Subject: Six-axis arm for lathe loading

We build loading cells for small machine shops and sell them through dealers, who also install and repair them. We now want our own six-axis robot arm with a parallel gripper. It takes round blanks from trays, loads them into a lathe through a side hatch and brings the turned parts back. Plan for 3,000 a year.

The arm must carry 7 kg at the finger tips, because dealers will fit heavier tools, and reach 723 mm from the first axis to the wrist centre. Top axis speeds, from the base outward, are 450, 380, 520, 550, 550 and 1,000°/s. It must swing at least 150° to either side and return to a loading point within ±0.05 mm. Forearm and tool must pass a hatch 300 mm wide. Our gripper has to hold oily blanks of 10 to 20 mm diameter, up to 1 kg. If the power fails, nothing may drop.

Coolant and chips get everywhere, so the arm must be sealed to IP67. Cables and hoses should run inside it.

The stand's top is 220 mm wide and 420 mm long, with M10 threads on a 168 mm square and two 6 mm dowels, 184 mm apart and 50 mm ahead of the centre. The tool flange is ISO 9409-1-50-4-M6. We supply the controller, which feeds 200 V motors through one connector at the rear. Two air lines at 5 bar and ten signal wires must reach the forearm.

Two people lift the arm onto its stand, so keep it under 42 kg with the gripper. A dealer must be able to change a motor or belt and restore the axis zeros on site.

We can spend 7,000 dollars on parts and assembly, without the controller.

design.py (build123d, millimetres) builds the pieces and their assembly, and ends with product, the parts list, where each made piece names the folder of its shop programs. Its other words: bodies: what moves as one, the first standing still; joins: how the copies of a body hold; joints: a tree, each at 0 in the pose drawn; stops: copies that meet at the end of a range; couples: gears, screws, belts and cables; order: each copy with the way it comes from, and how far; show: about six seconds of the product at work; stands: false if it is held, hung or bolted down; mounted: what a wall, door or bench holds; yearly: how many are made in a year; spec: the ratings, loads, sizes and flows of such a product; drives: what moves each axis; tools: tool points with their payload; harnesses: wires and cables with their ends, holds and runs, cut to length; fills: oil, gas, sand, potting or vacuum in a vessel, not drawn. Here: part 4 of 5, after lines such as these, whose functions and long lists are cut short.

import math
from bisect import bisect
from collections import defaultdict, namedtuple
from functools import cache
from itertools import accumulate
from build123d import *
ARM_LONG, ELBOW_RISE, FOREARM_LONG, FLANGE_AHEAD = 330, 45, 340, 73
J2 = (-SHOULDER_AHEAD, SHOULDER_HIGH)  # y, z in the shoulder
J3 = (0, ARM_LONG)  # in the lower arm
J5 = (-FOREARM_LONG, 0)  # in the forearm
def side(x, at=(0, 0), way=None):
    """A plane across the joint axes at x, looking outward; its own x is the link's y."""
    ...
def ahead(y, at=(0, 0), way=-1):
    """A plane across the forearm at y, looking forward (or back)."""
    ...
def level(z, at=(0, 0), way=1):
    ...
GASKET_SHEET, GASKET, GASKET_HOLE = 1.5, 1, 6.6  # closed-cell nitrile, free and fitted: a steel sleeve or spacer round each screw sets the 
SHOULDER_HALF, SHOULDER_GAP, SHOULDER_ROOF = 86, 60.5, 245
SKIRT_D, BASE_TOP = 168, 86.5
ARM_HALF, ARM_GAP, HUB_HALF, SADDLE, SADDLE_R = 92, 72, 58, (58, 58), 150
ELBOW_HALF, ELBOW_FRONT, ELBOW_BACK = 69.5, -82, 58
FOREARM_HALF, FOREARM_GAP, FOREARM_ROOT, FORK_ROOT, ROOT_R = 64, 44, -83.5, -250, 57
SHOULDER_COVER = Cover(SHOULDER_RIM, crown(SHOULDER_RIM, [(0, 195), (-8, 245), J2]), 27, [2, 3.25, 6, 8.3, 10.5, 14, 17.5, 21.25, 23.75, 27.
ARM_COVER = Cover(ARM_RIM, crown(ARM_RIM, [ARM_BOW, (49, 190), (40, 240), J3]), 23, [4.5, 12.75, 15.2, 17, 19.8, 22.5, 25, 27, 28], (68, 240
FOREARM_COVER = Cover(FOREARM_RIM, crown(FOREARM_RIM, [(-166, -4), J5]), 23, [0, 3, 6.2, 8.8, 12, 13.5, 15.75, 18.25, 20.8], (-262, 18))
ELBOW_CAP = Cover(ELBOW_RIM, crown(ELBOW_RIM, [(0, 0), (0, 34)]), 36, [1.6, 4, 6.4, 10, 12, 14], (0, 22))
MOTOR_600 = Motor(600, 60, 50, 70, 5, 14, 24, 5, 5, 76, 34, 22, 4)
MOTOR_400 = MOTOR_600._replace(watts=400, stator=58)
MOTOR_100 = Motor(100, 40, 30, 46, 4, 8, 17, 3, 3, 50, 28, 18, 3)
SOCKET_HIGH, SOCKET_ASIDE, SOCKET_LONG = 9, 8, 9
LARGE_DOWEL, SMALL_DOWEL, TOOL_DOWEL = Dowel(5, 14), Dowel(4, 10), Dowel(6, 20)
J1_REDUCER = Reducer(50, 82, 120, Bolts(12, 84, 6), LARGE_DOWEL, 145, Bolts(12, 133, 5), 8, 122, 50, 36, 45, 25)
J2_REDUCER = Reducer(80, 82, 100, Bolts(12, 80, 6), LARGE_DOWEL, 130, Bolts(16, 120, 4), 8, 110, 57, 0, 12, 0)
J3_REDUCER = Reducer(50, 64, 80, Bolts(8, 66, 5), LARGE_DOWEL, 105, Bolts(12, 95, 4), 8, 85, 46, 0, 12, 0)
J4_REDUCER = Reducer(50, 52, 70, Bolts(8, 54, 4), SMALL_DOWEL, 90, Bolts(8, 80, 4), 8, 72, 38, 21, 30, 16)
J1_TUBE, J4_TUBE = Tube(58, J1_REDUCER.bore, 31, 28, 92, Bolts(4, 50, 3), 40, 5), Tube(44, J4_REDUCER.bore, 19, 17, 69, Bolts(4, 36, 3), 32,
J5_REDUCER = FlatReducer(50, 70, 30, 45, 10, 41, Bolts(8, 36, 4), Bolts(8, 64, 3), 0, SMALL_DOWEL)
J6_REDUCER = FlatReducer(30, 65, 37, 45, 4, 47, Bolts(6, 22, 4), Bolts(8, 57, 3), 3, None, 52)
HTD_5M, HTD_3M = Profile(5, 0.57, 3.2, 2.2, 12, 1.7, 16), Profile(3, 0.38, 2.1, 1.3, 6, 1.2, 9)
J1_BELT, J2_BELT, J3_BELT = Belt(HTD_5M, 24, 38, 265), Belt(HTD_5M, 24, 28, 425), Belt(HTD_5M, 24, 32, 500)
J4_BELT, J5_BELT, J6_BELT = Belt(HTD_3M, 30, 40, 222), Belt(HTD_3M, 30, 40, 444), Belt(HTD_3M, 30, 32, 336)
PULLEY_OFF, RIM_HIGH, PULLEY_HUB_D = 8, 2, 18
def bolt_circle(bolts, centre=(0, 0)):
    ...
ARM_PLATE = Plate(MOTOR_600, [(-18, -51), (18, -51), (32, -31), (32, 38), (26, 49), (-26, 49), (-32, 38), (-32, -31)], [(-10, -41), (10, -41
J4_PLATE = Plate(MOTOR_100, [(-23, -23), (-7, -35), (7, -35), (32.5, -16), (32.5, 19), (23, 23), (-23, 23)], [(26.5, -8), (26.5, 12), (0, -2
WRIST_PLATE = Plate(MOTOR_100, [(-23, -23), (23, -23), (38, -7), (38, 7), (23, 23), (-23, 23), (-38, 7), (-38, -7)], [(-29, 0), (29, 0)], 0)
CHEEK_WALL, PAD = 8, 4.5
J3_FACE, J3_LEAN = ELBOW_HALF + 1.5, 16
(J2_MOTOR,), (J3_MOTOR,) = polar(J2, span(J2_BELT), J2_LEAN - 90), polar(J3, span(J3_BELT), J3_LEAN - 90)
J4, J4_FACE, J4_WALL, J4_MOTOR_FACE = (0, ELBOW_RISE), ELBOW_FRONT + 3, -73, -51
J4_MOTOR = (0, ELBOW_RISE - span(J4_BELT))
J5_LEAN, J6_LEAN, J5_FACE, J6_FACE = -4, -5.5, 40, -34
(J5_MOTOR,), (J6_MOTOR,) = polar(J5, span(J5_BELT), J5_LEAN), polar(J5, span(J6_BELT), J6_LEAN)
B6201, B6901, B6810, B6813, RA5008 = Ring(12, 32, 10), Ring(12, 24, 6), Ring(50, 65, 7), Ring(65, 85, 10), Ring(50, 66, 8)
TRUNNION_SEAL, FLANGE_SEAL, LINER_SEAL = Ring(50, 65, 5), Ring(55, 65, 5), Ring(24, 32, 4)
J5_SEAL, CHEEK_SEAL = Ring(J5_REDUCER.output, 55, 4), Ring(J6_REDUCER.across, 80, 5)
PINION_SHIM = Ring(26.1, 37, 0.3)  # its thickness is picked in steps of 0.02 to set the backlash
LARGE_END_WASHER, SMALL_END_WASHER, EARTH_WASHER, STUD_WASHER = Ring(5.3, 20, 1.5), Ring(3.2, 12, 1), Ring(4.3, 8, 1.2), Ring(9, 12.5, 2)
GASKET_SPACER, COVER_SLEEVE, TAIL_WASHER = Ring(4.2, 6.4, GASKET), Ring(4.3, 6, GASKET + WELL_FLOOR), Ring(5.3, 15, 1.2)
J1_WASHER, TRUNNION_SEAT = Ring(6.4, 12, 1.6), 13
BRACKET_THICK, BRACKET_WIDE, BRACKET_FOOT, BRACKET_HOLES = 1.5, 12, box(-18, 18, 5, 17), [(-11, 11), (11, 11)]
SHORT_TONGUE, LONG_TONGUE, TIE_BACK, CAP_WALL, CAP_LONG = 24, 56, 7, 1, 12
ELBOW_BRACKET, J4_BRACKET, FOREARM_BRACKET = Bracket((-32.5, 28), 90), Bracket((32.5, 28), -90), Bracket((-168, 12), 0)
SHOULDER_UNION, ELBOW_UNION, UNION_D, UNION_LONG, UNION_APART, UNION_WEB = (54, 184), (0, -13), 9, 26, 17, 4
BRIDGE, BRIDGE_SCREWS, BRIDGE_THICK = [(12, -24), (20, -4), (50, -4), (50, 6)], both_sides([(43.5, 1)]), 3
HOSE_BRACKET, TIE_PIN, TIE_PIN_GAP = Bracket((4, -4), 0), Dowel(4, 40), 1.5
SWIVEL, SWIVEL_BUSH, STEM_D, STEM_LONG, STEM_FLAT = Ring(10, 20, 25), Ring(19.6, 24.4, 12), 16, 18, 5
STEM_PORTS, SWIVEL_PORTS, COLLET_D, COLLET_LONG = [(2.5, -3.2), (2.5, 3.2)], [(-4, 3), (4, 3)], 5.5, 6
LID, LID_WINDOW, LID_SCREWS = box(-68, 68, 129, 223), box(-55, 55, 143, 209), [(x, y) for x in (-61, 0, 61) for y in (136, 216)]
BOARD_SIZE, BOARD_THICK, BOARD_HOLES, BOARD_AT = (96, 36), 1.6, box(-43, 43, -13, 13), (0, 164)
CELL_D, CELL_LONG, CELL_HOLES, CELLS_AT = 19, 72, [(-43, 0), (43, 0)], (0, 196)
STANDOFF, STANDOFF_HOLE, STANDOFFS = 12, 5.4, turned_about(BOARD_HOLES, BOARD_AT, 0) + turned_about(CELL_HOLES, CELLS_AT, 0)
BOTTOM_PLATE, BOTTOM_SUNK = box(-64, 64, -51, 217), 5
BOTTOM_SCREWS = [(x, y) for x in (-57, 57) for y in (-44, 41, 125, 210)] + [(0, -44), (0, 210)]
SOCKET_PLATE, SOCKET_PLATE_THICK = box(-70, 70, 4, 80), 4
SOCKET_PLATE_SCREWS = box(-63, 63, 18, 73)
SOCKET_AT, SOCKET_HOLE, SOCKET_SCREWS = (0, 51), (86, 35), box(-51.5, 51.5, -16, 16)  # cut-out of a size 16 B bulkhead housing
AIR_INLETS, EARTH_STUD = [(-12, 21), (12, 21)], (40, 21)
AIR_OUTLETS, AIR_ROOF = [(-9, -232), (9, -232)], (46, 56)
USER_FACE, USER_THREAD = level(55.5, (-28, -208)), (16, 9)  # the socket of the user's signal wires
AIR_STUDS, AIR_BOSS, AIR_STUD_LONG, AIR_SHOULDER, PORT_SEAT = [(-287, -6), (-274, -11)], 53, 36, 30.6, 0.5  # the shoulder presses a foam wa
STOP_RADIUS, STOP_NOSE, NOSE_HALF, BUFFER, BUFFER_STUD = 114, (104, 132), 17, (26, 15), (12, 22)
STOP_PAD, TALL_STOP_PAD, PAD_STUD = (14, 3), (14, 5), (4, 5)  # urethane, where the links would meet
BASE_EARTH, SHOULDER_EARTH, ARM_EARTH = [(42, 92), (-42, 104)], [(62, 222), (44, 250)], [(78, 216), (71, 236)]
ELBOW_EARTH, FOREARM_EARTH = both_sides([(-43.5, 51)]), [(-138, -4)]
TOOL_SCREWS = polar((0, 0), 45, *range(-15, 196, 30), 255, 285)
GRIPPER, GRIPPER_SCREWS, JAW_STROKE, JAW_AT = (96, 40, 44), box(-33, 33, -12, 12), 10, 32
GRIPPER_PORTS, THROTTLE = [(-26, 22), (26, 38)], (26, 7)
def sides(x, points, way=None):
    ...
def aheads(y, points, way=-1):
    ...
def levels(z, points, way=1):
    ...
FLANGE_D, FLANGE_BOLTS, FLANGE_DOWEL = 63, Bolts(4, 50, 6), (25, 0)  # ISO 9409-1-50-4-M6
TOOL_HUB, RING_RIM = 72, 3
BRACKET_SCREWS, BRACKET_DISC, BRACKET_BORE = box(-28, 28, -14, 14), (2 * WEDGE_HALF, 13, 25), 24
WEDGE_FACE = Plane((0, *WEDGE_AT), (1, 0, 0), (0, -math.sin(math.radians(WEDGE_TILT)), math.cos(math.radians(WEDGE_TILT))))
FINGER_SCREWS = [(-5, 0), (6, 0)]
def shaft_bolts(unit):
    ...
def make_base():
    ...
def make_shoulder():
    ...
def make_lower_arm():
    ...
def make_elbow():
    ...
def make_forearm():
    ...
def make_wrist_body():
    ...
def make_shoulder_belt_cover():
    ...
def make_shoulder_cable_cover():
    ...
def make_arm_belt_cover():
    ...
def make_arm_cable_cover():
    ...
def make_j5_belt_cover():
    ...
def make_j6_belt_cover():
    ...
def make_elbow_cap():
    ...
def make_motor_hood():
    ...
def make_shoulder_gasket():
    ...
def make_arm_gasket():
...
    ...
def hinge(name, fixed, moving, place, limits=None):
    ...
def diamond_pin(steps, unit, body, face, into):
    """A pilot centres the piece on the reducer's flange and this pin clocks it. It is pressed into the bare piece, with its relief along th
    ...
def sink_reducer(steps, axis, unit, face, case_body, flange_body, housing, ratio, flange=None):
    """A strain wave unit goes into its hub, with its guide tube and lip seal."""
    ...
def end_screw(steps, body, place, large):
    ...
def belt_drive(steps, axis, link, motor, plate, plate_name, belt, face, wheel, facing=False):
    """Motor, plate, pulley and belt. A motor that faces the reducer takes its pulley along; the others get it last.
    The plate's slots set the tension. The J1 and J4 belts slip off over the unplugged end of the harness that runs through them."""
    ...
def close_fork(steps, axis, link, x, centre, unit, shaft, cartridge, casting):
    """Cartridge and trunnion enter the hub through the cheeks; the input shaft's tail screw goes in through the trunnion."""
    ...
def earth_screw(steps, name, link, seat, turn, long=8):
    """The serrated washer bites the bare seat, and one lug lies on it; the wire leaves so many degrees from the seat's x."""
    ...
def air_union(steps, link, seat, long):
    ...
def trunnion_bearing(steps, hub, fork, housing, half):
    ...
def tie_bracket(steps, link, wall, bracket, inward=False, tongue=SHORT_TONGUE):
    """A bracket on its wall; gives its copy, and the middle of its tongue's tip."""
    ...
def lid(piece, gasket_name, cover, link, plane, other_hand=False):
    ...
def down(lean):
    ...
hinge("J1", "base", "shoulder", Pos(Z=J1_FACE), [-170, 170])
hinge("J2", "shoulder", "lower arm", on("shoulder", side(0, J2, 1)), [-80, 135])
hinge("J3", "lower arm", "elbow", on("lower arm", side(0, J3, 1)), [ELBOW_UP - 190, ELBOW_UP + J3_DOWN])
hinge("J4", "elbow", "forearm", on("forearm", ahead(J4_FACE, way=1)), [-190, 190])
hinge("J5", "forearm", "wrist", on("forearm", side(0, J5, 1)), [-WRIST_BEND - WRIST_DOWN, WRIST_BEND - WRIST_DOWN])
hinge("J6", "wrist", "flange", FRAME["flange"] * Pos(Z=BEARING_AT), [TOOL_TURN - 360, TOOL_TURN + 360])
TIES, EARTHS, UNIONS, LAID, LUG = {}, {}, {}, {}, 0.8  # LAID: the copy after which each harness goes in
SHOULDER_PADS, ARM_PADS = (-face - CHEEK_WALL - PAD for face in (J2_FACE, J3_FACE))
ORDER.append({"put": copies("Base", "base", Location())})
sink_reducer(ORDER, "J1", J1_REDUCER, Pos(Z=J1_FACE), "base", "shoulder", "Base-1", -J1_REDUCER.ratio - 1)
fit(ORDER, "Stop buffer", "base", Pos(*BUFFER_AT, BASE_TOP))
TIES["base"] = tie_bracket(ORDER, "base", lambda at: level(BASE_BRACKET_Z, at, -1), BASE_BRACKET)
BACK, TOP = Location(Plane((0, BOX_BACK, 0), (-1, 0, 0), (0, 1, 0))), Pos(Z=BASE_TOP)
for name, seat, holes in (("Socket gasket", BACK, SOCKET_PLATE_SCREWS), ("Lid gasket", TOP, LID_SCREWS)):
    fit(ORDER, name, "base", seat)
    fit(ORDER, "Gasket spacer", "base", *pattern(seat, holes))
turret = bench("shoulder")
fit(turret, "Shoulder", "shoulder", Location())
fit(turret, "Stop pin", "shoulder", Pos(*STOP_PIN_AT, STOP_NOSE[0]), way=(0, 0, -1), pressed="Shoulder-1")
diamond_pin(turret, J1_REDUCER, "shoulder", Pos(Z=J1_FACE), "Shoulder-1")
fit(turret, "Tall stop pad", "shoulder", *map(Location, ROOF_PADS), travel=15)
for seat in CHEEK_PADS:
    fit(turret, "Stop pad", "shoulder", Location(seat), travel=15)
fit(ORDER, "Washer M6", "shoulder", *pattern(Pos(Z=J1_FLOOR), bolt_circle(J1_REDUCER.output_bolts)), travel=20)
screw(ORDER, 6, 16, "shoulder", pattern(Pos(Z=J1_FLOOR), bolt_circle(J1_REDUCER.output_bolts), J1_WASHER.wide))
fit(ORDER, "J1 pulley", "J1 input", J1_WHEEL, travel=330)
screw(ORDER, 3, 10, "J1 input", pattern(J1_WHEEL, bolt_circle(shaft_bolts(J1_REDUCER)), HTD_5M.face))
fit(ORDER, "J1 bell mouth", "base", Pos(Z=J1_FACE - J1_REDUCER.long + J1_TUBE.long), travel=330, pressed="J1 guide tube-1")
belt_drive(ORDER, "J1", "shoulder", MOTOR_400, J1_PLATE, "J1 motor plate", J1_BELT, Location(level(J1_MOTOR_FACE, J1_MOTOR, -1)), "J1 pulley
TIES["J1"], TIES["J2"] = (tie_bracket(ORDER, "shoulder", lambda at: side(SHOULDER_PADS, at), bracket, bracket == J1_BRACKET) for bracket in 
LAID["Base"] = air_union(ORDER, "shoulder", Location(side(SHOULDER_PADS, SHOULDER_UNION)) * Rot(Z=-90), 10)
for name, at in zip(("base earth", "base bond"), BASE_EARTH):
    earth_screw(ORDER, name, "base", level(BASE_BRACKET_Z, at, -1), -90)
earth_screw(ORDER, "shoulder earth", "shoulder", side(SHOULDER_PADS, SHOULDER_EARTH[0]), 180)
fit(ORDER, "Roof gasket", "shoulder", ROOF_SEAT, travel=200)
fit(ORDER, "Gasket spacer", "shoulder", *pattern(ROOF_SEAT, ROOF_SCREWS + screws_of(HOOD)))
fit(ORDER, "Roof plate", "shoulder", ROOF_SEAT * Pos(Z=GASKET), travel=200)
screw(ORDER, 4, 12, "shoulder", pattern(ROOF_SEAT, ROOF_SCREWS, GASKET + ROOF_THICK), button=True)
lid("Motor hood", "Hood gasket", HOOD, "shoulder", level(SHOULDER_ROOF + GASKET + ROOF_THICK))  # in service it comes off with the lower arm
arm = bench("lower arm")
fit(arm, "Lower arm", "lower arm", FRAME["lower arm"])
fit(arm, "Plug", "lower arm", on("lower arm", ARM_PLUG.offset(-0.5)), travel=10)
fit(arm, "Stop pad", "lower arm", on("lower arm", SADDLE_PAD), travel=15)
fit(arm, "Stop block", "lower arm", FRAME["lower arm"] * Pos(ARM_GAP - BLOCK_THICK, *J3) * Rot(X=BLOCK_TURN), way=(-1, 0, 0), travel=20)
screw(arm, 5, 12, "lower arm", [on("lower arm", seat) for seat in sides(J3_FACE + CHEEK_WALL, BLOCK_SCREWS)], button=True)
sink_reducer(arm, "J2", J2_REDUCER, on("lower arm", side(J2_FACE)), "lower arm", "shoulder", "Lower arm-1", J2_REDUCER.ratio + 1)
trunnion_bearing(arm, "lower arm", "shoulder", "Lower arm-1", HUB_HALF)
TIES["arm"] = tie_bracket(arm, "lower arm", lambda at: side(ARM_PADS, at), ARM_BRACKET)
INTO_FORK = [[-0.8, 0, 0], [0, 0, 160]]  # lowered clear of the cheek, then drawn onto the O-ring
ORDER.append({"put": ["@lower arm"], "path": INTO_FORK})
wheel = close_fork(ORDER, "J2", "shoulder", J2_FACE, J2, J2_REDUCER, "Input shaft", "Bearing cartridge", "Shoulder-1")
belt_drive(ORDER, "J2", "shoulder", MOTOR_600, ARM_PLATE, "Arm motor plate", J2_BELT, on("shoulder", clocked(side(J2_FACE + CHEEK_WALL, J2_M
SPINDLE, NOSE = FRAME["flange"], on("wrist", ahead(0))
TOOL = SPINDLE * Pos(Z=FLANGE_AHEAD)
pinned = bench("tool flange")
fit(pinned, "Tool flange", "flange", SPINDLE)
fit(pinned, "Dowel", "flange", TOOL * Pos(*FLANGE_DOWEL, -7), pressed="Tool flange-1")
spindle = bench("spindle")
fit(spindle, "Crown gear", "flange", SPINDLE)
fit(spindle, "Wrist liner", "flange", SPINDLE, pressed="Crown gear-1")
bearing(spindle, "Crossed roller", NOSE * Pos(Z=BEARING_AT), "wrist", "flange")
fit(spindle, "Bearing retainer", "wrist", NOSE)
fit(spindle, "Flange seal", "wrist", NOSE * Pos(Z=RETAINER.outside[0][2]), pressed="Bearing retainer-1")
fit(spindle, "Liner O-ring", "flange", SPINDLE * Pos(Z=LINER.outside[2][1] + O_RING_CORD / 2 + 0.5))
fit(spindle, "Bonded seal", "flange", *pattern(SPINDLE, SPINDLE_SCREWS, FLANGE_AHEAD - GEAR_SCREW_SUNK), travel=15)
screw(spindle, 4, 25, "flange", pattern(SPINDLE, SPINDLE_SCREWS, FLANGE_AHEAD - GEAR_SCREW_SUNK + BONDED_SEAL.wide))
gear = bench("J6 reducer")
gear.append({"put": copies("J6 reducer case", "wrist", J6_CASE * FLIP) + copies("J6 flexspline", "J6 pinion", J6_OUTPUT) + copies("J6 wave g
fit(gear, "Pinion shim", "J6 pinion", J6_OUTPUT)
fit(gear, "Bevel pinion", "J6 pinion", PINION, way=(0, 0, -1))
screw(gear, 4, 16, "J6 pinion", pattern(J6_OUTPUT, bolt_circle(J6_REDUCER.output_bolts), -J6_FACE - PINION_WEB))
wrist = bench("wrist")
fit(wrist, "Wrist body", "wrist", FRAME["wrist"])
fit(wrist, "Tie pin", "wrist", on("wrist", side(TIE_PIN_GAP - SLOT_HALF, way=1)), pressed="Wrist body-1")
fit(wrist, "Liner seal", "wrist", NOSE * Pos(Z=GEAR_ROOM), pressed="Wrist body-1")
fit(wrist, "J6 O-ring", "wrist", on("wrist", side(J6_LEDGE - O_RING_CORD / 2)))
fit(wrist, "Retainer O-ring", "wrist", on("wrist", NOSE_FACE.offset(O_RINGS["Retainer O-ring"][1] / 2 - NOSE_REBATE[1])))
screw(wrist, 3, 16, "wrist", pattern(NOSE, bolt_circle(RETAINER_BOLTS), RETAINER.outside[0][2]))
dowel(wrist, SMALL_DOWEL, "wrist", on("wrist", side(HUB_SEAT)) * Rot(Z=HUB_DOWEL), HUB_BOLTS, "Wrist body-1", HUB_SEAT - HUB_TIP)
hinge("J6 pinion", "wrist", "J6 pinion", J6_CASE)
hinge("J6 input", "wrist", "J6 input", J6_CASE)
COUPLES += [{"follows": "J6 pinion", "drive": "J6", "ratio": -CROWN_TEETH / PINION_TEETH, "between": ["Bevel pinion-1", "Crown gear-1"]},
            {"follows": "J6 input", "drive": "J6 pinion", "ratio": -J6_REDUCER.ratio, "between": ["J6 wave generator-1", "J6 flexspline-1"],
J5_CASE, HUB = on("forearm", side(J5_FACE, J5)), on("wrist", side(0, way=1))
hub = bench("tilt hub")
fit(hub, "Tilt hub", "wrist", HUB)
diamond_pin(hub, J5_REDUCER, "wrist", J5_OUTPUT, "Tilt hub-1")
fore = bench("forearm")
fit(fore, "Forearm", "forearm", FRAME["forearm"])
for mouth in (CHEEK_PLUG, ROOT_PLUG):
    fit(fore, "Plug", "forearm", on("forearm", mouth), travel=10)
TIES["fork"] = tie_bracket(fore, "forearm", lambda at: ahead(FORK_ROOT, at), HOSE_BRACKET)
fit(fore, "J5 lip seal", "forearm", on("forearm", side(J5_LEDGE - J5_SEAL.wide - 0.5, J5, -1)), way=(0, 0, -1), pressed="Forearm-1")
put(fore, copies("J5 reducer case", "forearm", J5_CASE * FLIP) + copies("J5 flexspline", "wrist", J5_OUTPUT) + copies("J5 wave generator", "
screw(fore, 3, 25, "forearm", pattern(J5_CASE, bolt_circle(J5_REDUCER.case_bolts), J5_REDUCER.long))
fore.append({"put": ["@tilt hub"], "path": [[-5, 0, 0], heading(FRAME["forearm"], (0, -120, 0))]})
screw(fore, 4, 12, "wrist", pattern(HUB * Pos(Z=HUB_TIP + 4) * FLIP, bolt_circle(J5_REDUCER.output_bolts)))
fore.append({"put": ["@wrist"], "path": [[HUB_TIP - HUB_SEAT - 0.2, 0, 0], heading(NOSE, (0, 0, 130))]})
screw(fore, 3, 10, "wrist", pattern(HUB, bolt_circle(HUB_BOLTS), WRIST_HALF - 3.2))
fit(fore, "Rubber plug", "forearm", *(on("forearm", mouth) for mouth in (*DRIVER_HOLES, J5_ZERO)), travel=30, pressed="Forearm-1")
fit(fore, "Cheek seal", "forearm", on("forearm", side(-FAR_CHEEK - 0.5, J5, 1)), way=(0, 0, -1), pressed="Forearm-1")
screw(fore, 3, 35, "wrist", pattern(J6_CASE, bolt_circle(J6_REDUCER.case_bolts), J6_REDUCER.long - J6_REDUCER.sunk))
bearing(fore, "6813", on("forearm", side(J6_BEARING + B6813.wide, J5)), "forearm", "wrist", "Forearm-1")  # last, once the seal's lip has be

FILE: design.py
hinge("J5 input", "forearm", "J5 input", J5_CASE)
COUPLES.append({"follows": "J5 input", "drive": "J5", "ratio": -J5_REDUCER.ratio, "between": ["J5 wave generator-1", "J5 flexspline-1"], "unit": True})
UNDER_ROOF = [on("forearm", Plane((*at, AIR_ROOF[0]), (0, 1, 0), (0, 0, -1))) for at in AIR_OUTLETS]
fit(fore, "Small elbow fitting", "forearm", *UNDER_ROOF, travel=30)
for axis, way, at, lean, belt in (("J5", 1, J5_MOTOR, J5_LEAN, J5_BELT), ("J6", -1, J6_MOTOR, J6_LEAN, J6_BELT)):
    wall = on("forearm", side(way * FOREARM_HALF, J5))
    wheel = fit(fore, f"{axis} pulley", f"{axis} input", wall * Pos(Z=PULLEY_OFF))
    end_screw(fore, f"{axis} input", wall * Pos(Z=MOTOR_100.shaft_long), False)
    belt_drive(fore, axis, "forearm", MOTOR_100, WRIST_PLATE, "Wrist motor plate", belt, on("forearm", clocked(side(way * FOREARM_HALF, at), down(lean))), wheel)
TIES["forearm"] = tie_bracket(fore, "forearm", lambda at: side(-FOREARM_HALF, at), FOREARM_BRACKET, True, LONG_TONGUE)
USER = on("forearm", USER_FACE)
LAID["Pigtail"] = fit(fore, "User socket", "forearm", USER, travel=20)
J4_PLACE = on("forearm", ahead(J4_FACE, way=1))
sink_reducer(fore, "J4", J4_REDUCER, J4_PLACE, "forearm", "elbow", "Forearm-1", J4_REDUCER.ratio + 1)

# Elbow, J4 and J3
elbow = bench("upper arm")
fit(elbow, "Elbow", "elbow", FRAME["elbow"])
diamond_pin(elbow, J4_REDUCER, "elbow", J4_PLACE, "Elbow-1")
put(elbow, ["@forearm"], J4_PLACE, (0, 0, -1))
screw(elbow, 4, 14, "elbow", pattern(J4_PLACE, bolt_circle(J4_REDUCER.output_bolts), J4_WALL - J4_FACE))
J4_WHEEL = on("forearm", ahead(J4_MOTOR_FACE - MOTOR_100.shaft_long, way=1))
fit(elbow, "J4 pulley", "J4 input", J4_WHEEL, travel=150)
screw(elbow, 3, 8, "J4 input", pattern(J4_WHEEL, bolt_circle(shaft_bolts(J4_REDUCER)), HTD_3M.face))
fit(elbow, "J4 bell mouth", "forearm", J4_PLACE * Pos(Z=J4_TUBE.long - J4_REDUCER.long), travel=150, pressed="J4 guide tube-1")
sink_reducer(elbow, "J3", J3_REDUCER, on("elbow", side(J3_FACE)), "elbow", "lower arm", "Elbow-1", J3_REDUCER.ratio + 1, on("lower arm", side(J3_FACE, J3)))
trunnion_bearing(elbow, "elbow", "lower arm", "Elbow-1", ELBOW_HALF)
ORDER.append({"put": ["@upper arm"], "path": INTO_FORK})
wheel = close_fork(ORDER, "J3", "lower arm", J3_FACE, J3, J3_REDUCER, "Short input shaft", "Small bearing cartridge", "Lower arm-1")
belt_drive(ORDER, "J4", "elbow", MOTOR_100, J4_PLATE, "J4 motor plate", J4_BELT, on("elbow", clocked(ahead(J4_MOTOR_FACE, J4_MOTOR), down(0))), "J4 pulley-1", facing=True)
TIES["elbow"], TIES["J4"] = (tie_bracket(ORDER, "elbow", lambda at: ahead(ELBOW_BACK, at, 1), bracket) for bracket in (ELBOW_BRACKET, J4_BRACKET))
belt_drive(ORDER, "J3", "lower arm", MOTOR_400, ARM_PLATE, "Arm motor plate", J3_BELT, on("lower arm", clocked(side(J3_FACE + CHEEK_WALL, J3_MOTOR), down(J3_LEAN))), wheel)
fit(ORDER, "Plug bridge", "elbow", on("elbow", ahead(ELBOW_BACK + BRIDGE_THICK)), way=(0, 0, -1))
screw(ORDER, 4, 10, "elbow", [on("elbow", seat) for seat in aheads(ELBOW_BACK + BRIDGE_THICK, BRIDGE_SCREWS, 1)], button=True)
LAID["Arm"] = LAID["Forearm"] = air_union(ORDER, "elbow", on("elbow", ahead(ELBOW_BACK + BRIDGE_THICK, ELBOW_UNION, 1)), 8)
earth_screw(ORDER, "shoulder bond", "shoulder", side(SHOULDER_PADS, SHOULDER_EARTH[1]), 110)
for name, at, turn in zip(("arm earth", "arm bond"), ARM_EARTH, (-130, 200)):
    earth_screw(ORDER, name, "lower arm", side(ARM_PADS, at), turn)
for name, at, turn in zip(("elbow earth", "elbow bond"), ELBOW_EARTH, (20, 160)):
    earth_screw(ORDER, name, "elbow", ahead(ELBOW_BACK, at, 1), turn)
earth_screw(ORDER, "forearm earth", "forearm", side(-FOREARM_HALF, *FOREARM_EARTH), 180)

# Air fittings, and the covers over the harnesses
IN_FORK = [on("forearm", side(FOREARM_GAP, at, -1)) for at in AIR_STUDS]
ON_ROOF = [on("forearm", level(AIR_ROOF[1], at)) * Rot(Z=90) for at in AIR_OUTLETS]
ON_COVER = [on("forearm", side(AIR_BOSS + AIR_STUD_LONG, at)) * Rot(Z=turn) for at, turn in zip(AIR_STUDS, (31, 10))]
fit(ORDER, "Straight fitting", "forearm", *IN_FORK, travel=20)
fit(ORDER, "Air stud", "forearm", *(on("forearm", plane) for plane in sides(AIR_BOSS, AIR_STUDS)))
fit(ORDER, "Stud washer", "forearm", *(on("forearm", plane) for plane in sides(AIR_BOSS + AIR_SHOULDER, AIR_STUDS)))
fit(ORDER, "Elbow fitting", "forearm", *ON_ROOF)
for link, half, cover, gasket_name, belt_side, other_side in (("shoulder", SHOULDER_HALF, SHOULDER_COVER, "Shoulder gasket", "Shoulder belt cover", "Shoulder cable cover"),
                                                              ("lower arm", ARM_HALF, ARM_COVER, "Arm gasket", "Arm belt cover", "Arm cable cover"),
                                                              ("forearm", FOREARM_HALF, FOREARM_COVER, "Forearm gasket", "J5 belt cover", "J6 belt cover")):
    lid(belt_side, gasket_name, cover, link, side(half))
    lid(other_side, gasket_name, cover, link, side(-half), other_hand=True)
lid("Elbow cap", "Cap gasket", ELBOW_CAP, "elbow", clocked(ahead(ELBOW_BACK, way=1), (0, 0, 1)))
fit(ORDER, "Elbow fitting", "forearm", *ON_COVER)
UNDERSIDE = BOTTOM_SUNK - GASKET - BRACKET_THICK
fit(ORDER, "Bottom gasket", "base", Pos(Z=BOTTOM_SUNK - GASKET_SHEET), way=(0, 0, -1))
fit(ORDER, "Gasket spacer", "base", *pattern(Location(), BOTTOM_SCREWS, BOTTOM_SUNK - GASKET), way=(0, 0, -1))
fit(ORDER, "Bottom plate", "base", Pos(Z=UNDERSIDE), way=(0, 0, -1))
screw(ORDER, 4, 8, "base", [Location(plane) for plane in levels(UNDERSIDE, BOTTOM_SCREWS, -1)], button=True)

# Socket plate and board lid, each plugged while it is held off
PANEL = BACK * Pos(Z=GASKET + SOCKET_PLATE_THICK)
panel = bench("socket plate")
fit(panel, "Socket plate", "base", BACK * Pos(Z=GASKET))
fit(panel, "Housing gasket", "base", PANEL * Pos(*SOCKET_AT))
fit(panel, "Gasket spacer", "base", *pattern(PANEL * Pos(*SOCKET_AT), SOCKET_SCREWS))
fit(panel, "Socket", "base", PANEL * Pos(*SOCKET_AT, GASKET))
screw(panel, 4, 10, "base", pattern(PANEL * Pos(*SOCKET_AT, GASKET), SOCKET_SCREWS, 4), button=True)
fit(panel, "Air inlet", "base", *pattern(PANEL, AIR_INLETS))
earth_screw(panel, "plate earth", "base", Plane(BACK * Pos(*EARTH_STUD, GASKET) * FLIP), 180, 6)
put(ORDER, ["@socket plate"], BACK)
screw(ORDER, 4, 12, "base", pattern(PANEL, SOCKET_PLATE_SCREWS))
BOARD_Z = BASE_TOP + GASKET + BRACKET_THICK - STANDOFF
BOARD_PLACE, CELL_PLACE = (Location(level(BOARD_Z, at, -1)) for at in (BOARD_AT, CELLS_AT))
carrier = bench("board lid")
fit(carrier, "Board lid", "base", TOP * Pos(Z=GASKET))
fit(carrier, "Standoff", "base", *map(Location, levels(BOARD_Z, STANDOFFS, -1)), way=(0, 0, -1), pressed="Board lid-1")
fit(carrier, "Encoder board", "base", BOARD_PLACE)
CELLS = fit(carrier, "Cell pack", "base", CELL_PLACE)
BOARD_SCREW = screw(carrier, 3, 6, "base", pattern(BOARD_PLACE, BOARD_HOLES, BOARD_THICK) + pattern(CELL_PLACE, CELL_HOLES, BOARD_THICK), button=True)
put(ORDER, ["@board lid"], TOP)
screw(ORDER, 4, 8, "base", pattern(TOP, LID_SCREWS, GASKET + BRACKET_THICK), button=True)

# Tool
HAND = TOOL * Location(WEDGE_FACE)
fit(ORDER, "Tool plate", "flange", TOOL)
screw(ORDER, 6, 10, "flange", pattern(TOOL, bolt_circle(FLANGE_BOLTS), 3), button=True)
adapter = bench("adapter")
fit(adapter, "Tool ring", "flange", TOOL)
fit(adapter, "Tool bracket", "flange", TOOL)
fit(adapter, "Swivel bush", "flange", TOOL * Pos(Z=BRACKET_DISC[1]), pressed="Tool bracket-1")
swivel, STEM = bench("rotary union"), NOSE * Pos(Z=FLANGE_AHEAD)
swivel.append({"put": copies("Swivel housing", "flange", TOOL) + copies("Swivel stem", "wrist", STEM)})
fit(swivel, "Torque stay", "wrist", NOSE * Location(Plane((-STEM_FLAT, 0, 0), (0, 0, 1), (-1, 0, 0))), travel=20)
screw(swivel, 3, 6, "wrist", [STEM * Location(mouth.offset(BRACKET_THICK)) for mouth in STEM_TAPS[0].mouths], button=True)
put(adapter, ["@rotary union"], TOOL, (0, 0, -1))
JOINS.append(["Swivel housing-1", "Swivel bush-1", "press"])
screw(adapter, 4, 10, "flange", [TOOL * Location(plane) for plane in levels(9.6, BRACKET_SCREWS, -1)], button=True)
put(ORDER, ["@adapter"], TOOL)
screw(ORDER, 3, 8, "flange", pattern(TOOL, TOOL_SCREWS, RING_RIM), button=True)
JAWS = {name: HAND * Rot(Z=turn) * Pos(JAW_AT, 0, GRIPPER[2]) for name, turn in (("jaw", 0), ("other jaw", 180))}
JAW_MIDDLE = HAND * Pos(Z=GRIPPER[2])
put(ORDER, copies("Gripper body", "flange", HAND) + copies("Jaw pinion", "jaw pinion", JAW_MIDDLE) + [copies("Jaw", name, place)[0] for name, place in JAWS.items()], HAND)
screw(ORDER, 4, 30, "flange", pattern(HAND, GRIPPER_SCREWS, 22))
for name, place in JAWS.items():
    padded, foot = bench(f"finger of the {name}"), place * Pos(Z=JAW_HIGH)
    finger = fit(padded, "Finger", name, foot)
    JOINS += [[fit(padded, "Finger pad", name, foot * Location(seat), way=(0, 1, 0), travel=25), finger, "glue"] for seat in vee_flanks()]
    put(ORDER, [f"@finger of the {name}"], place)
    screw(ORDER, 4, 10, name, pattern(place, FINGER_SCREWS, JAW_HIGH + FINGER_FOOT))
    JOINTS.append({"name": name, "type": "slide", "on": "flange", "moves": name, "at": point(place), "axis": heading(place, (-1, 0, 0)), "range": [0, JAW_STROKE]})
hinge("jaw pinion", "flange", "jaw pinion", JAW_MIDDLE)
COUPLES += [{"follows": "jaw pinion", "drive": "jaw", "ratio": math.degrees(2 / JAW_PINION), "between": ["Jaw pinion-1", "Jaw-1"], "unit": True},
            {"follows": "other jaw", "drive": "jaw pinion", "ratio": math.radians(JAW_PINION / 2), "between": ["Jaw-2", "Jaw pinion-1"], "unit": True}]
ON_GRIPPER = [HAND * Location(Plane((x, GRIPPER[1] / 2, z), (-x, 0, -z - 4), (0, 1, 0))) for x, z in GRIPPER_PORTS]
fit(ORDER, "Gripper fitting", "flange", *ON_GRIPPER, travel=30)
fit(ORDER, "Throttle", "flange", HAND * Location(ahead(GRIPPER[1] / 2, THROTTLE, 1)), travel=30)


def groups_first(order):
    """Each group is built just before the step that takes it."""
    groups = {"@" + step["group"]: step for step in order if "group" in step}

    def needed(step):
        group = groups.get(step["put"][0])
        return [*(g for inner in group["steps"] for g in needed(inner)), group] if group else []

    return [entry for step in order if "put" in step for entry in (*needed(step), step)]


# The controller stands in a cabinet of its own, whose stop circuit cuts the amplifiers and drops the brakes. Through the socket it gives:
#   200 V three-phase and earth from one amplifier to each motor: 4.1 A for 600 W, 2.7 A for 400 W, 1 A for 100 W, three times that at peak;
#   24 V from one brake output to each brake, 0.3 A;
#   5 V, 0.6 A, to the encoder board, which fuses it and passes it to the six encoders, each by a screened cable with a twisted data pair;
#   the user's ten signal wires, 24 V, 0.5 A, screened, to the socket on the forearm.
# The socket's first-make PE contact is wired to the base, and each casting to the next, one lug to a screw; the screens pass every plug and end in the controller.
# Three harnesses, of base, arm and forearm, meet in plug pairs and air unions just beyond the J1 and J4 belts; the user's socket has a pigtail.
# Across the joints the wires and thin cables lie loose in a braid, so that each twists by itself.
# The cell pack gives 3.6 V, 0.2 mA, through the board's fuse and diode to the encoders' turn counters.
# A detented 5/2 valve with two coils, outside the robot, feeds two air lines at 5 bar, which open and shut the gripper.
DATA_PINS = [f"SD{k}{sign}" for k in range(1, 7) for sign in "+-"]
CONTROLLER_PINS, ENCODER_PINS = ["SCREEN"] * 2 + [*DATA_PINS, "+5V_IN", "GND"], ["SCREEN"] * 6 + DATA_PINS + ["GND", "+5V"] * 6 + ["BACKUP"] * 6
ENCODER_CABLE, USER_CABLE = {"kind": "5x0.08 screened robot cable, ETFE", "d": 2.8}, {"kind": "5x0.14 screened robot cable, ETFE", "d": 3.1}
PHASE_WIRE, HOSE_BORE = {600: ("AWG20", 4.1), 400: ("AWG22", 2.7), 100: ("AWG24", 1)}, {2: 1.2, 4: 2.5, 6: 4}


def plug(copy, by, place, at, out, **more):
    return {"on": copy, "by": by, "at": point(place, *at), "out": heading(place, out), **more}


def elbow_mouth(copy, place):
    return plug(copy, "fitting", place, (FITTING_REACH, 0, FITTING_HIGH), (1, 0, 0))


def tie(name, across, along=(1, 0, 0), hand=-1):
    bracket, tip = TIES[name]
    return {"tie": bracket, "at": point(tip, 0, hand * (BRACKET_THICK / 2 + CAP_WALL + across / 2), -TIE_BACK), "along": heading(tip, along)}

def lead(link, *points):
    return [point(FRAME[link], *at) for at in points]


def hose(start, end, d=4, colour="black"):
    return {"kind": f"{colour} PU hose {d}x{HOSE_BORE[d]}", "d": d, "from": start, "to": end}


def pair(name, by, first, second, on_copy, place, at, keyed="by its size"):
    """A plug pair along the place's x: the first harness comes from -x."""
    for mine, other, way in ((first, second, -1), (second, first, 1)):
        ENDS[mine][name] = plug(on_copy, by, place, at, (way, 0, 0), row=heading(place, (0, 1, 0)), mates=f"{other}.{name}", keyed=keyed)


def legs(first, last, plugs, reach):
    """A line from the base through so many plug pairs: (harness, (end, pins before its own), (end, pins before its own)) for each leg."""
    stations = [first, *plugs[:reach], last]
    return zip(ENDS, stations, stations[1:])


ENDS = {"Base": {"socket": plug("Socket plate-1", "heavy-duty 72", PANEL, (*SOCKET_AT, GASKET - SOCKET_DEEP), (0, 0, -1), drawn="Socket-1", amps=10),
                 "board in": {"board": "Encoder board-1", "ref": "J1"}, "board out": {"board": "Encoder board-1", "ref": "J2"}},
        "Arm": {}, "Forearm": {}, "Pigtail": {"user": plug("Forearm-1", "M12 12", USER, (0, 0, -USER_THREAD[1]), (0, 0, -1), drawn="User socket-1")}}
WIRES, CABLES = defaultdict(list), defaultdict(list)
for link, first, second, plugs in (("shoulder", "Base", "Arm", (("power", "Micro-Fit 2x12", 0, 13), ("encoders", "DF11 2x12", -9.5, 19.5), ("user", "DF11 2x6", 11.5, 19.5))),
                                   ("elbow", "Arm", "Forearm", (("power", "Micro-Fit 2x6", 0, 13), ("signals", "DF11 2x12", 0, 20)))):
    union, seat = UNIONS[link]
    for name, by, aside, high in plugs:
        pair(f"{link} {name}", by, first, second, union, seat, (0, aside, high))
    for k, y in ((1, -UNION_APART / 2), (2, UNION_APART / 2)):
        for harness, way in ((first, -1), (second, 1)):
            ENDS[harness][f"{link} air {k}"] = plug(union, "fitting", seat, (way * UNION_LONG / 2, y, UNION_D / 2 + 0.2), (way, 0, 0))
pair("user plug", "DF11 2x6", "Forearm", "Pigtail", TIES["forearm"][0], FRAME["forearm"] * Pos(-50, FOREARM_BRACKET.at[0], FOREARM_BRACKET.at[1] - 3) * Rot(Z=90), (0, 0, 0))

for harness, names in (("Base", ("plate earth", "base earth", "base bond", "shoulder earth")), ("Arm", ("shoulder bond", "arm earth", "arm bond", "elbow earth")), ("Forearm", ("elbow bond", "forearm earth"))):
    ENDS[harness].update({name: plug(EARTHS[name][0], "ring M4", EARTHS[name][1], (0, 0, 0), (1, 0, 0), row=heading(EARTHS[name][1]), after=EARTHS[name][0]) for name in names})
    WIRES[harness] += [["PE", f"{one}.1", f"{other}.1", "AWG18 flex PTFE green-yellow"] for one, other in zip(names, names[1:]) if one.endswith("bond")]
del ENDS["Base"]["plate earth"]["after"]
WIRES["Base"] += [["PE", "socket.PE", "base earth.1", "AWG16 flex PTFE green-yellow"], ["PE", "socket.PE2", "plate earth.1", "AWG18 flex PTFE green-yellow"],
                  *([net, f"socket.{56 + k}", f"board in.{k}", "AWG26 " + {"+": "blue", "-": "white", "N": "grey" if net == "SCREEN" else "red", "D": "black"}[net[-1]], 0.6 if k > 14 else 0.02]
                    for k, net in enumerate(CONTROLLER_PINS, 1))]
for k in (0, 1):
    for harness, (start, a), (end, b) in legs(("socket", 44 + 6 * k), ("user", 6 * k), [("shoulder user", 6 * k), ("elbow signals", 12 + 6 * k), ("user plug", 6 * k)], 3):
        cores = [[f"USER{5 * k + n}" if n < 6 else "USER_SCREEN", str(a + n), str(b + n), colour, 0.5 * (n < 6)] for n, colour in enumerate(("brown", "blue", "white", "green", "pink", "grey"), 1)]
        if harness == "Pigtail":
            WIRES[harness] += [[net, f"{start}.{one}", f"{end}.{other}", f"AWG26 {colour}", load] for net, one, other, colour, load in cores]
        else:
            CABLES[harness].append({**USER_CABLE, "from": start, "to": end, "cores": cores})
for k, axis in enumerate(sorted(MOTORS), 1):
    motor, face, parts = MOTORS[axis]
    (size, amps), high, brake, reach = PHASE_WIRE[motor.watts], (motor.square + SOCKET_HIGH) / 2, -motor.stator - SOCKET_LONG, (k - 1) // 2
    like = {"row": heading(face, (1, 0, 0)), "keyed": "by the branch's length and label", **({"after": "@J2 motor"} if axis == "J2" else {})}
    own = list(ENDS.values())[reach]
    own[f"{axis} motor"] = plug(parts[2], "Micro-Fit 2x3", face, (-SOCKET_ASIDE, high, brake), (0, 0, -1), **like)
    own[f"{axis} encoder"] = plug(parts[3], "JST PH 6", face, (SOCKET_ASIDE, high, brake - motor.brake), (0, 0, -1), **like)
    power = [(f"U{k}", size, "brown", amps), (f"V{k}", size, "black", amps), (f"W{k}", size, "grey", amps), ("PE", size, "green-yellow", 0),
             (f"BRAKE{k}+", "AWG26", "yellow", 0.3), (f"BRAKE{k}-", "AWG26", "violet", 0.3)]
    for harness, (start, a), (end, b) in legs(("socket", 6 * (k - 1)), (f"{axis} motor", 0), [("shoulder power", 6 * (k - 3)), ("elbow power", 6 * (k - 5))], reach):
        WIRES[harness] += [[net, f"{start}.{a + pin}", f"{end}.{b + pin}", f"{gauge} flex PTFE 600 V {colour}", load] for pin, (net, gauge, colour, load) in enumerate(power, 1)]
    cores = [(18 + 2 * k, "red", 0.1), (17 + 2 * k, "black", 0.1), (30 + k, "orange", 0.001), (5 + 2 * k, "blue", 0.02), (6 + 2 * k, "white", 0.02), (k, "grey", 0)]  # the last is the screen's drain
    for harness, (start, a), (end, b) in legs(("board out", 0), (f"{axis} encoder", 0), [("shoulder encoders", 6 * (k - 3)), ("elbow signals", 6 * (k - 5))], reach):
        CABLES[harness].append({**ENCODER_CABLE, "from": start, "to": end, "cores": [[ENCODER_PINS[source - 1], str(source if harness == "Base" else a + pin), str(b + pin), colour, load]
                                                                                     for pin, (source, colour, load) in enumerate(cores, 1)]})
for k in (1, 2):
    ENDS["Base"][f"air in {k}"] = plug(f"Air inlet-{k}", "fitting", PANEL, (*AIR_INLETS[k - 1], -14), (0, 0, -1))
    ENDS["Forearm"][f"air out {k}"] = elbow_mouth(f"Small elbow fitting-{k}", UNDER_ROOF[k - 1])
    for harness, start, end in legs(f"air in {k}", f"air out {k}", [f"shoulder air {k}", f"elbow air {k}"], 2):
        CABLES[harness].append(hose(start, end, colour="blue"))


def loom(name, holds, *runs):
    return {"name": name, "after": LAID[name], "ends": ENDS[name], "wires": WIRES[name], "cables": CABLES[name], "holds": holds, "runs": runs}


def braided(*via):
    return {"via": via, "cover": "braid"}


ELBOW_TAILS = {"elbow power": 60, "elbow signals": 63, "elbow air 1": 49, "elbow air 2": 65}
HARNESSES = [
    loom("Base", {"base": tie("base", 15), "J1": tie("J1", 15, along=(0, 0, 1))},
         ["socket", 150, [18, 196, 48], [46, 177, 40], [24, 153, 34], "base"],
         {"via": ["socket", 110, [-16, 198, 50], [-42, 186, 45], [-28, 172, 48], "board in"], "cover": "twisted"},
         ["socket", 70, [-20, 202, 36], "plate earth"],
         ["board out", 130, [-12, 154, 48], [-40, 166, 32], [-22, 168, 26], "base"],
         ["air in 1", 140, [26, 186, 19], [42, 170, 18], [16, 152, 22], "base"],
         ["air in 2", 140, [-26, 186, 19], [-42, 170, 18], [-16, 152, 22], "base"],
         ["base", 100, [14, 146, 42], [40, 134, 47], "base earth"],
         ["base", 85, [-14, 144, 42], [-38, 138, 47], "base bond"],
         braided("base", 450, [22, 88, 29], [54, 38, 25], [50, -18, 25], [18, -48, 22], [-4, -32, 17], [-2, -5, 30], [0, 0, 60], [-2, 1, 132], [-18, 9, 168], "J1"),
         ["J1", 95, [-76, 14, 192], [-76, 24, 216], "shoulder earth"],
         ["J1", 125, [-72, 17, 194], [-55, 16, 218], [-22, 18, 222], "J1 motor"],
         ["J1", 150, [-76, 12, 196], [-58, 10, 222], [-28, 14, 238], [-4, 18, 247], "J1 encoder"],
         ["J1", 145, [-82, 0, 170], [-78, -32, 162], [-55, -36, 160], "J2 motor"],
         ["J1", 85, [-76, 3, 172], [-74, -16, 166], "J2 encoder"],
         ["J1", 108, [-82, 12, 166], [-85, 32, 148], "shoulder power"],
         ["J1", 112, [-84, 10, 168], [-92, 26, 151], "shoulder encoders"],
         ["J1", 128, [-86, 15, 168], [-91, 42, 149], "shoulder user"],
         ["J1", 100, [-76, 10, 165], [-77, 27, 147], "shoulder air 1"],
         ["J1", 115, [-76, 10, 164], [-74, 36, 143], "shoulder air 2"]),
    loom("Arm", {"J2": tie("J2", 13), "arm": tie("arm", 13), "elbow": tie("elbow", 12.5, hand=1),
                 "J3 leads": {"by": "tape", "on": "Lower arm-1", "at": point(FRAME["lower arm"], -79.7, 6, 216), "along": [0, 0, 1]}},
         *(["J2", long, f"shoulder {name}"] for name, long in (("power", 90), ("encoders", 84), ("user", 98), ("air 1", 80), ("air 2", 95), ("bond", 55))),
         braided("J2", 425, [-93, -24, 298], [-86, -44, 334], [-60, *J2], *lead("lower arm", (-24, 3, 12), (-16, 14, 55), (-32, 38, 112), (-74, 48, 160)), "arm"),
         ["arm", 55, "arm earth"],
         ["arm", 70, *lead("lower arm", (-94, 40, 250)), "arm bond"],
         ["arm", 100, *lead("lower arm", (-94, 26, 254), (-84, 2, 250)), "J3 leads"],
         ["J3 leads", 172, *lead("lower arm", (-82, 18, 184), (-60, 36, 140), (-30, 50, 119)), "J3 motor"],
         ["J3 leads", 152, *lead("lower arm", (-84, 22, 184), (-66, 58, 138)), "J3 encoder"],
         braided("arm", 330, *lead("lower arm", (-101, 16, 285), (-93, 3, 321), (-70, *J3)), *lead("elbow", (-36, -2, 12), (-30, 4, 46), (-24, 36, 68), (-28, 66, 58)), "elbow"),
         ["elbow", 85, *lead("elbow", (-26, 70, 8), (-16, 66, 30)), "elbow earth"],
         ["elbow", 140, *lead("elbow", (-36, 72, -10), (-16, 66, -34), (-8, 45, -36)), "J4 motor"],
         ["elbow", 125, *lead("elbow", (-34, 78, -10), (-10, 76, -33)), "J4 encoder"],
         *(["elbow", long, name] for name, long in ELBOW_TAILS.items())),
    loom("Forearm", {"J4": tie("J4", 11.5, hand=1), "forearm": tie("forearm", 11.5, hand=1)},
         *(["J4", long, name] for name, long in ELBOW_TAILS.items()),
         ["J4", 85, *lead("elbow", (26, 70, 8), (16, 66, 30)), "elbow bond"],
         braided("J4", 455, *lead("elbow", (30, 60, 66), (-10, 40, 90), (-48, 34, 62), (-42, 42, 22), (-8, 44, 14), (10, 12, 26), (3, -24, 41), (0, -54, ELBOW_RISE)), *lead("forearm", (0, -120, 0)), "forearm"),
         ["forearm", 100, *lead("forearm", (-34, -188, 10), (-58, -172, -4)), "forearm earth"],
         ["forearm", 148, *lead("forearm", (-30, -198, 16)), "user plug"],
         ["forearm", 145, *lead("forearm", (-30, -194, 14), (-48, -188, -8), (-50, -172, -30)), "J5 motor"],
         ["forearm", 110, *lead("forearm", (-28, -192, 18), (-42, -192, -4), (-42, -180, -28)), "J5 encoder"],
         ["forearm", 175, *lead("forearm", (5, -205, 18), (42, -222, 8), (50, -222, -26)), "J6 motor"],
         ["forearm", 140, *lead("forearm", (5, -200, 16), (38, -212, 8), (42, -214, -26)), "J6 encoder"],
         ["forearm", 56, "air out 1"], ["forearm", 63, "air out 2"]),
    loom("Pigtail", {}, ["user", 115, *lead("forearm", (-34, -194, 30), (-46, -162, 28), (-50, -148, 18)), "user plug"]),
    {"name": "Cells", "after": BOARD_SCREW, "runs": [["pack", 55, "board"]],
     "ends": {"pack": plug(CELLS, "lead", CELL_PLACE, (4 - CELL_LONG / 2, 0, CELL_D / 2), (0, 0, 1)), "board": {"board": "Encoder board-1", "ref": "J3"}},
     "wires": [["CELL", "pack.1", "board.1", "AWG26 red", 0.02], ["GND", "pack.2", "board.2", "AWG26 black", 0.02]]}]
for k, (colour, loop, long) in enumerate((("black", [(5, -175, 70), (65, -160, 64), (100, -205, 30)], 285), ("orange", [(22, -160, 66), (80, -138, 52), (104, -195, 10)], 305)), 1):
    HARNESSES.append({"name": f"Forearm hose {k}", "cables": [hose("roof", "cheek", 6, colour)], "runs": [["roof", long, *lead("forearm", *loop), "cheek"]],
                      "ends": {"roof": elbow_mouth(f"Elbow fitting-{k}", ON_ROOF[k - 1]), "cheek": elbow_mouth(f"Elbow fitting-{k + 2}", ON_COVER[k - 1])}})
for k, long in ((1, 48), (2, 64)):
    HARNESSES.append({"name": f"Gripper hose {k}", "cables": [hose("swivel", "gripper", 2)], "runs": [["swivel", long, "gripper"]],
                      "ends": {"swivel": plug("Swivel housing-1", "fitting", TOOL, (*SWIVEL_PORTS[k - 1], SWIVEL.wide + COLLET_LONG), (0, 0, 1)),
                               "gripper": elbow_mouth(f"Gripper fitting-{k}", ON_GRIPPER[k - 1])}})
HARNESSES.append({"name": "Wrist hoses", "after": "Tool plate-1", "cables": [hose(f"cheek {k}", f"stem {k}", 2) for k in (1, 2)],
                  "ends": {**{f"cheek {k}": plug(f"Straight fitting-{k}", "fitting", place, (0, 0, FITTING_REACH), (0, 0, 1)) for k, place in enumerate(IN_FORK, 1)},
                           **{f"stem {k}": plug("Swivel stem-1", "fitting", STEM, (*at, -STEM_LONG - COLLET_LONG), (0, 0, -1)) for k, at in enumerate(STEM_PORTS, 1)}},
                  "holds": {"fork": tie("fork", 4), "wrist": {"tie": "Tie pin-1", "at": point(NOSE, STEM_PORTS[0][0], TIE_PIN.d / 2 + 2, 0), "along": heading(NOSE), "after": "@adapter"}},
                  "runs": [["cheek 1", 35, "fork"], ["cheek 2", 28, "fork"], ["wrist", 51, "stem 1"], ["wrist", 51, "stem 2"],
                           ["fork", 150, *lead("forearm", (-22, -276, 0), (-14, -296, 26), (0, -322, 26)), "wrist"]]})


def placed(piece, shape):
    return [place * shape for place in PLACES[piece]]


if __name__ == "__main__":
    assembly = Compound(children=[
        *placed("Base", make_base()),  # Base
        *placed("J1 reducer case", make_reducer_case(J1_REDUCER)),  # J1 reducer case
        *placed("J1 flexspline", make_flexspline(J1_REDUCER)),  # J1 flexspline
        *placed("J1 wave generator", make_wave_generator(J1_REDUCER)),  # J1 wave generator
        *placed("J1 guide tube", make_j1_guide_tube()),  # J1 guide tube
        *placed("J1 lip seal", make_lip_seal(seal_of(J1_REDUCER))),  # J1 lip seal
        *placed("J1 O-ring", make_o_ring(o_ring_of(J1_REDUCER))),  # J1 O-ring
        *placed("Stop buffer", make_buffer(BUFFER, BUFFER_STUD)),  # Stop buffer
        *placed("Stop pin", make_stop_pin()),  # Stop pin
        *placed("Stop pad", make_buffer(STOP_PAD, PAD_STUD)),  # Stop pad
        *placed("Tall stop pad", make_buffer(TALL_STOP_PAD, PAD_STUD)),  # Tall stop pad
        *placed("Washer M6", make_washer(J1_WASHER)),  # Washer M6
        *placed("Diamond pin 5x14", make_diamond_pin(LARGE_DOWEL)),  # Diamond pin 5x14
        *placed("Diamond pin 4x10", make_diamond_pin(SMALL_DOWEL)),  # Diamond pin 4x10
        *placed("Dowel 4x10", make_dowel(SMALL_DOWEL)),  # Dowel 4x10
        *placed("Tongue cap", make_tongue_cap()),  # Tongue cap
        *placed("Cable bracket", make_cable_bracket()),  # Cable bracket
        *placed("Bottom gasket", make_bottom_gasket()),  # Bottom gasket
        *placed("Gasket spacer", make_washer(GASKET_SPACER)),  # Gasket spacer
        *placed("Bottom plate", make_bottom_plate()),  # Bottom plate
        *placed("Socket gasket", make_socket_gasket()),  # Socket gasket
        *placed("Lid gasket", make_lid_gasket()),  # Lid gasket
        *placed("Shoulder", make_shoulder()),  # Shoulder
        *placed("J1 pulley", make_j1_pulley()),  # J1 pulley
        *placed("400 W stator", make_stator(MOTOR_400)),  # 400 W stator
        *placed("400 W rotor", make_rotor(MOTOR_400)),  # 400 W rotor
        *placed("400 W brake", make_brake(MOTOR_400)),  # 400 W brake
        *placed("400 W encoder", make_encoder(MOTOR_400)),  # 400 W encoder
        *placed("J1 motor plate", make_j1_motor_plate()),  # J1 motor plate
        *placed("Large motor pulley", make_large_motor_pulley()),  # Large motor pulley
        *placed("Large end washer", make_washer(LARGE_END_WASHER)),  # Large end washer
        *placed("J1 belt", make_belt(J1_BELT)),  # J1 belt
        *placed("Hood gasket", make_hood_gasket()),  # Hood gasket
        *placed("Lower arm", make_lower_arm()),  # Lower arm
        *placed("Plug", make_plug()),  # Plug
        *placed("J2 reducer case", make_reducer_case(J2_REDUCER)),  # J2 reducer case
        *placed("J2 flexspline", make_flexspline(J2_REDUCER)),  # J2 flexspline
        *placed("J2 wave generator", make_wave_generator(J2_REDUCER)),  # J2 wave generator
        *placed("J2 lip seal", make_lip_seal(seal_of(J2_REDUCER))),  # J2 lip seal
        *placed("J2 O-ring", make_o_ring(o_ring_of(J2_REDUCER))),  # J2 O-ring
        *placed("6810 outer ring", make_outer_ring(B6810)),  # 6810 outer ring
        *placed("6810 inner ring", make_inner_ring(B6810)),  # 6810 inner ring
        *placed("Trunnion seal", make_lip_seal(TRUNNION_SEAL)),  # Trunnion seal
        *placed("Input shaft", make_input_shaft()),  # Input shaft
        *placed("Short input shaft", make_short_input_shaft()),  # Short input shaft
        *placed("6201 outer ring", make_outer_ring(B6201)),  # 6201 outer ring
        *placed("6201 inner ring", make_inner_ring(B6201)),  # 6201 inner ring
        *placed("6901 outer ring", make_outer_ring(B6901)),  # 6901 outer ring
        *placed("6901 inner ring", make_inner_ring(B6901)),  # 6901 inner ring
        *placed("Tail washer", make_washer(TAIL_WASHER)),  # Tail washer
        *placed("Small bearing cartridge", make_small_bearing_cartridge()),  # Small bearing cartridge
        *placed("Bearing cartridge", make_bearing_cartridge()),  # Bearing cartridge
        *placed("Key", make_key()),  # Key
        *placed("Trunnion", make_trunnion()),  # Trunnion
        *placed("J2 pulley", make_j2_pulley()),  # J2 pulley
        *placed("600 W stator", make_stator(MOTOR_600)),  # 600 W stator
        *placed("600 W rotor", make_rotor(MOTOR_600)),  # 600 W rotor
        *placed("600 W brake", make_brake(MOTOR_600)),  # 600 W brake
        *placed("600 W encoder", make_encoder(MOTOR_600)),  # 600 W encoder
        *placed("Arm motor plate", make_arm_motor_plate()),  # Arm motor plate
        *placed("J2 belt", make_belt(J2_BELT)),  # J2 belt
        *placed("Crown gear", make_crown_gear()),  # Crown gear
        *placed("Wrist liner", make_wrist_liner()),  # Wrist liner
        *placed("Crossed roller outer ring", make_outer_ring(RA5008)),  # Crossed roller outer ring
        *placed("Crossed roller inner ring", make_inner_ring(RA5008)),  # Crossed roller inner ring
        *placed("Bearing retainer", make_bearing_retainer()),  # Bearing retainer
        *placed("Flange seal", make_lip_seal(FLANGE_SEAL)),  # Flange seal
        *placed("Tool flange", make_tool_flange()),  # Tool flange
        *placed("J6 reducer case", make_flat_case(J6_REDUCER)),  # J6 reducer case
        *placed("J6 flexspline", make_flat_output(J6_REDUCER)),  # J6 flexspline
        *placed("J6 wave generator", make_flat_input(J6_REDUCER)),  # J6 wave generator
        *placed("Pinion shim", make_washer(PINION_SHIM)),  # Pinion shim
        *placed("Bevel pinion", make_bevel_pinion()),  # Bevel pinion
        *placed("Wrist body", make_wrist_body()),  # Wrist body
        *placed("Liner seal", make_lip_seal(LINER_SEAL)),  # Liner seal
        *placed("Forearm", make_forearm()),  # Forearm

        *placed("J5 reducer case", make_flat_case(J5_REDUCER)),  # J5 reducer case
        *placed("J5 flexspline", make_flat_output(J5_REDUCER)),  # J5 flexspline
        *placed("J5 wave generator", make_flat_input(J5_REDUCER)),  # J5 wave generator
        *placed("Tilt hub", make_tilt_hub()),  # Tilt hub
        *placed("J5 lip seal", make_lip_seal(J5_SEAL)),  # J5 lip seal
        *placed("Cheek seal", make_lip_seal(CHEEK_SEAL)),  # Cheek seal
        *placed("User socket", make_user_socket()),  # User socket
        *placed("Rubber plug", make_rubber_plug()),  # Rubber plug
        *placed("6813 outer ring", make_outer_ring(B6813)),  # 6813 outer ring
        *placed("6813 inner ring", make_inner_ring(B6813)),  # 6813 inner ring
        *placed("Small elbow fitting", make_elbow_fitting(4)),  # Small elbow fitting
        *placed("J5 pulley", make_j5_pulley()),  # J5 pulley
        *placed("Small end washer", make_washer(SMALL_END_WASHER)),  # Small end washer
        *placed("100 W stator", make_stator(MOTOR_100)),  # 100 W stator
        *placed("100 W rotor", make_rotor(MOTOR_100)),  # 100 W rotor
        *placed("100 W brake", make_brake(MOTOR_100)),  # 100 W brake
        *placed("100 W encoder", make_encoder(MOTOR_100)),  # 100 W encoder
        *placed("Wrist motor plate", make_wrist_motor_plate()),  # Wrist motor plate
        *placed("J5 belt", make_belt(J5_BELT)),  # J5 belt
        *placed("Small motor pulley", make_small_motor_pulley()),  # Small motor pulley
        *placed("J6 pulley", make_j6_pulley()),  # J6 pulley
        *placed("J6 belt", make_belt(J6_BELT)),  # J6 belt
        *placed("Long cable bracket", make_long_cable_bracket()),  # Long cable bracket
        *placed("J4 reducer case", make_reducer_case(J4_REDUCER)),  # J4 reducer case
        *placed("J4 flexspline", make_flexspline(J4_REDUCER)),  # J4 flexspline
        *placed("J4 wave generator", make_wave_generator(J4_REDUCER)),  # J4 wave generator
        *placed("J4 guide tube", make_j4_guide_tube()),  # J4 guide tube
        *placed("J4 lip seal", make_lip_seal(seal_of(J4_REDUCER))),  # J4 lip seal
        *placed("J4 O-ring", make_o_ring(o_ring_of(J4_REDUCER))),  # J4 O-ring
        *placed("Elbow", make_elbow()),  # Elbow
        *placed("J4 pulley", make_j4_pulley()),  # J4 pulley
        *placed("J4 motor plate", make_j4_motor_plate()),  # J4 motor plate
        *placed("J4 belt", make_belt(J4_BELT)),  # J4 belt
        *placed("J3 reducer case", make_reducer_case(J3_REDUCER)),  # J3 reducer case
        *placed("J3 flexspline", make_flexspline(J3_REDUCER)),  # J3 flexspline
        *placed("J3 wave generator", make_wave_generator(J3_REDUCER)),  # J3 wave generator
        *placed("J3 lip seal", make_lip_seal(seal_of(J3_REDUCER))),  # J3 lip seal
        *placed("J3 O-ring", make_o_ring(o_ring_of(J3_REDUCER))),  # J3 O-ring
        *placed("J3 pulley", make_j3_pulley()),  # J3 pulley
        *placed("J3 belt", make_belt(J3_BELT)),  # J3 belt
        *placed("Straight fitting", make_straight_fitting()),  # Straight fitting
        *placed("Air stud", make_air_stud()),  # Air stud
        *placed("Stud washer", make_washer(STUD_WASHER)),  # Stud washer
        *placed("Elbow fitting", make_elbow_fitting(6)),  # Elbow fitting
        *placed("Shoulder gasket", make_shoulder_gasket()),  # Shoulder gasket
        *placed("Shoulder belt cover", make_shoulder_belt_cover()),  # Shoulder belt cover
        *placed("Shoulder cable cover", make_shoulder_cable_cover()),  # Shoulder cable cover
        *placed("Arm gasket", make_arm_gasket()),  # Arm gasket
        *placed("Arm belt cover", make_arm_belt_cover()),  # Arm belt cover
        *placed("Arm cable cover", make_arm_cable_cover()),  # Arm cable cover
        *placed("Forearm gasket", make_forearm_gasket()),  # Forearm gasket
        *placed("J5 belt cover", make_j5_belt_cover()),  # J5 belt cover
        *placed("J6 belt cover", make_j6_belt_cover()),  # J6 belt cover
        *placed("Motor hood", make_motor_hood()),  # Motor hood
        *placed("Cap gasket", make_cap_gasket()),  # Cap gasket
        *placed("Elbow cap", make_elbow_cap()),  # Elbow cap
        *placed("Cover sleeve", make_washer(COVER_SLEEVE)),  # Cover sleeve
